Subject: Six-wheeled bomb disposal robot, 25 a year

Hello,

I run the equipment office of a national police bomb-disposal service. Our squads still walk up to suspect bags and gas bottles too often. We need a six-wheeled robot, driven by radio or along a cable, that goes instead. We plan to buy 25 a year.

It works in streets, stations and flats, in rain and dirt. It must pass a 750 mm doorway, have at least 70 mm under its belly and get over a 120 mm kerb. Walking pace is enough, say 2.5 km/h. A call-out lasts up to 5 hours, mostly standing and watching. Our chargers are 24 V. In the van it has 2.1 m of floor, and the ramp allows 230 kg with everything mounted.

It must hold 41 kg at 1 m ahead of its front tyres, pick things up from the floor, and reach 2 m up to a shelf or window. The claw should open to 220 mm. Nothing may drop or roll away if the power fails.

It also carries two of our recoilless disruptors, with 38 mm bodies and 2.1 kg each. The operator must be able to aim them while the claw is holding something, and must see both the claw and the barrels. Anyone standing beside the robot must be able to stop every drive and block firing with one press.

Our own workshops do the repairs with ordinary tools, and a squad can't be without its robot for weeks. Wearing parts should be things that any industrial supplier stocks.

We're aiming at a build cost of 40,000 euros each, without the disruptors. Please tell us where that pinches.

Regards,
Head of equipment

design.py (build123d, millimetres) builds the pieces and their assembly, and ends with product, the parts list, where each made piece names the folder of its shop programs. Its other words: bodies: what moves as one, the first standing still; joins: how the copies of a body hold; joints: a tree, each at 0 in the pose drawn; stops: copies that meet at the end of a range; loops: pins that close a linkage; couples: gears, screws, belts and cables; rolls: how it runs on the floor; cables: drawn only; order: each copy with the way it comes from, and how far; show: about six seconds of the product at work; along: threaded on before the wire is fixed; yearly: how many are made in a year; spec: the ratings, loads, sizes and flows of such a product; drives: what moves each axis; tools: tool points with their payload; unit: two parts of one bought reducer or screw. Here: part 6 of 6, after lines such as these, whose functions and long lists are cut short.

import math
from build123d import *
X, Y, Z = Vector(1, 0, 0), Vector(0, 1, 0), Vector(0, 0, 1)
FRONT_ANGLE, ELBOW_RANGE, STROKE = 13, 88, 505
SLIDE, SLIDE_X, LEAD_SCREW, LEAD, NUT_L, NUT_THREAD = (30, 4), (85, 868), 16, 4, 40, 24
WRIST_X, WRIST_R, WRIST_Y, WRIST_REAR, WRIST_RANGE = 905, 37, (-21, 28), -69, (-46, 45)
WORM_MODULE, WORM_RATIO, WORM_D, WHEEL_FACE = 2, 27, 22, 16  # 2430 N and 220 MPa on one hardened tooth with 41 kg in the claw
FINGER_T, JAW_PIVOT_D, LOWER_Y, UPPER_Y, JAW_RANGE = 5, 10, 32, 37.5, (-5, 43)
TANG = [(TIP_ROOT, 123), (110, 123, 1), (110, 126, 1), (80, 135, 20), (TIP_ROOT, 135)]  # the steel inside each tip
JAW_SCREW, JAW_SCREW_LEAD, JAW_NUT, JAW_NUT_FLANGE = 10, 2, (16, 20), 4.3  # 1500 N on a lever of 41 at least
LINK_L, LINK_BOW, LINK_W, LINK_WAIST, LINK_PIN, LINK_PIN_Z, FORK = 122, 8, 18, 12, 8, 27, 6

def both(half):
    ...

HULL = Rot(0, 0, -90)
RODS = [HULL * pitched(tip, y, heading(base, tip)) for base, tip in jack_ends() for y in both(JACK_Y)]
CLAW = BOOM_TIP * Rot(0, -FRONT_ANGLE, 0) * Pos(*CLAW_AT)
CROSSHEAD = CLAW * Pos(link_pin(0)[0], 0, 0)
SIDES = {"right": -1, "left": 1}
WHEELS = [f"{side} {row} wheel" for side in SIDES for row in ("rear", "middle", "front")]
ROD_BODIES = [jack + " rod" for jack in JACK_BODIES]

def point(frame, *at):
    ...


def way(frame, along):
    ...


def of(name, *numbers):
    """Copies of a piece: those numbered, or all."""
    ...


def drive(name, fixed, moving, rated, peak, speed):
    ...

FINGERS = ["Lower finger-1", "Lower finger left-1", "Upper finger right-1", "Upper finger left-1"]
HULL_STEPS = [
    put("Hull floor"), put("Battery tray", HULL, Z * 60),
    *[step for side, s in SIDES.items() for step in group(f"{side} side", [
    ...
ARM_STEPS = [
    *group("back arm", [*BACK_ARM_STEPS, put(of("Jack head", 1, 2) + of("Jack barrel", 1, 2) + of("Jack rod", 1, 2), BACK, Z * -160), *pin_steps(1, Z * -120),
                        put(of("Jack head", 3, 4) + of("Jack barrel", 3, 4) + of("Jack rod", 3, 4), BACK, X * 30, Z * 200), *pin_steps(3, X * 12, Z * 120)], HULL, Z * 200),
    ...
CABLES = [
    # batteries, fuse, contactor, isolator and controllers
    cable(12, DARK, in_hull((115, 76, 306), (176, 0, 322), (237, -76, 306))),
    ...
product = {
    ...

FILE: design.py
    "loops": [
        *[{"between": [rod, body], "at": point(place), "axis": way(HULL, Y)} for rod, body, place in zip(ROD_BODIES, ["hull"] * 2 + ["front arm"] * 2, RODS)],
        *[{"between": [link, "crosshead"], "at": point(CROSSHEAD, 0, 0, z), "axis": way(HULL, Y)} for link, z in zip(("lower link", "upper link"), both(LINK_PIN_Z))],
    ],
    "couples": [
        *[couple for k, side in enumerate(SIDES) for couple in (
            {"follows": f"{side} motor", "drive": f"{side} rear wheel", "between": [f"Pinion-{k + 1}", f"Drive sprocket-{k + 1}"], "belt": f"Drive chain-{k + 1}"},
            {"follows": f"{side} middle wheel", "drive": f"{side} rear wheel", "between": of("Axle sprocket", 4 * k + 4, 4 * k + 3), "belt": f"Axle chain-{2 * k + 1}"},
            {"follows": f"{side} front wheel", "drive": f"{side} middle wheel", "between": of("Axle sprocket", 4 * k + 2, 4 * k + 1), "belt": f"Axle chain-{2 * k + 2}"})],
        {"follows": "lead screw", "drive": "extension", "ratio": -360 / LEAD, "between": ["Lead screw-1", "Lead nut-1"], "unit": True},
        {"follows": "worm", "drive": "wrist", "ratio": WORM_RATIO, "between": ["Worm-1", "Worm wheel-1"], "unit": True},
        {"follows": "jaw screw", "drive": "crosshead", "ratio": -360 / JAW_SCREW_LEAD, "between": ["Jaw output-1", "Jaw nut-1"], "unit": True},
    ],
    # The two ends of the left extension lie inside its actuator
    "stops": [
        {"joint": "shoulder", "at": 0, "between": ["Lower chord-1", "Arm rest-1"]},
        {"joint": "extension", "at": 0, "between": ["Yoke-1", "Nose bush-1"]},
        {"joint": "extension", "at": STROKE, "between": ["Lead nut-1", "Boom nose-1"]},
        *[{"joint": "wrist", "at": at, "between": ["Claw body-1", pin]} for at, pin in zip(WRIST_RANGE, of("Wrist stop"))],
        *[{"joint": "left extension", "at": at, "between": ["Left rod-1", "Left actuator-1"]} for at in (0, STROKE)],
    ],
    "rolls": {"along": way(HULL, X), "wheels": [[wheel, tyre] for wheel, tyre in zip(WHEELS, of("Tyre"))]},
    "drives": [
        drive("right rear wheel", "Right gear motor-1", "Right motor shaft-1", 103, 150, 300),
        drive("left rear wheel", "Left gear motor-1", "Left motor shaft-1", 103, 150, 300),
        drive("shoulder", "Jack head-1", "Jack rod-1", 2400, 3000, 3.6),  # 2 x 8000 N on a lever of 152 at least, at half speed; one is named
        drive("elbow", "Jack head-3", "Jack rod-3", 940, 1180, 9.3),  # 2 x 8000 N on a lever of 59 at least; one of the pair is named
        drive("extension", "Extension head-1", "Lead screw-1", 1500, 2000, 17),
        drive("wrist", "Wrist motor-1", "Wrist motor shaft-1", 136, 155, 6),
        drive("jaws", "Jaw motor-1", "Jaw output-1", 61, 74, 7),  # 180 N between the tips, 215 at the current limit; the screw holds 123 N m unpowered
        drive("left extension", "Left actuator-1", "Left rod-1", 500, 650, 17),
        drive("mount tilt", "Mount motor-1", "Mount shaft-1", 10, 14, 18),
        drive("camera pan", "Pan motor-1", "Pan shaft-1", 3.5, 7, 60),
        drive("camera tilt", "Tilt motor-1", "Tilt shaft-1", 10, 14, 18),
    ],
    "tools": [{"on": "Claw body-1", "at": point(CLAW, 110, 0, 0), "payload_kg": 41}],
    "cables": CABLES,
    "order": HULL_STEPS + ARM_STEPS,
    "show": [
        {"move": {"roll": 300, "shoulder": 30, "elbow": -30, "camera pan": 35, "camera tilt": 30}, "seconds": 1.5},
        {"move": {"elbow": -36, "extension": 300, "wrist": 6, "camera pan": 0, "camera tilt": -6}, "seconds": 1.2},
        {"move": {"jaws": 40}, "seconds": 0.8},
        {"move": {"shoulder": 62, "elbow": -48, "wrist": -25, "roll": 0}, "seconds": 1.5},
        {"move": {"extension": 0, "left extension": 420, "mount tilt": -35}, "seconds": 1.5},
    ],
    "spec": {"grams": 181000, "volts": 24, "run_hours": 5,
             "loads": [{"on": finger, "newtons": 201, "way": [0, 0, -1], "at": point(CLAW, 75, s * (LOWER_Y + FINGER_T / 2), -TANG[0][1])}
                       for finger, s in zip(FINGERS, both(1))]},
}
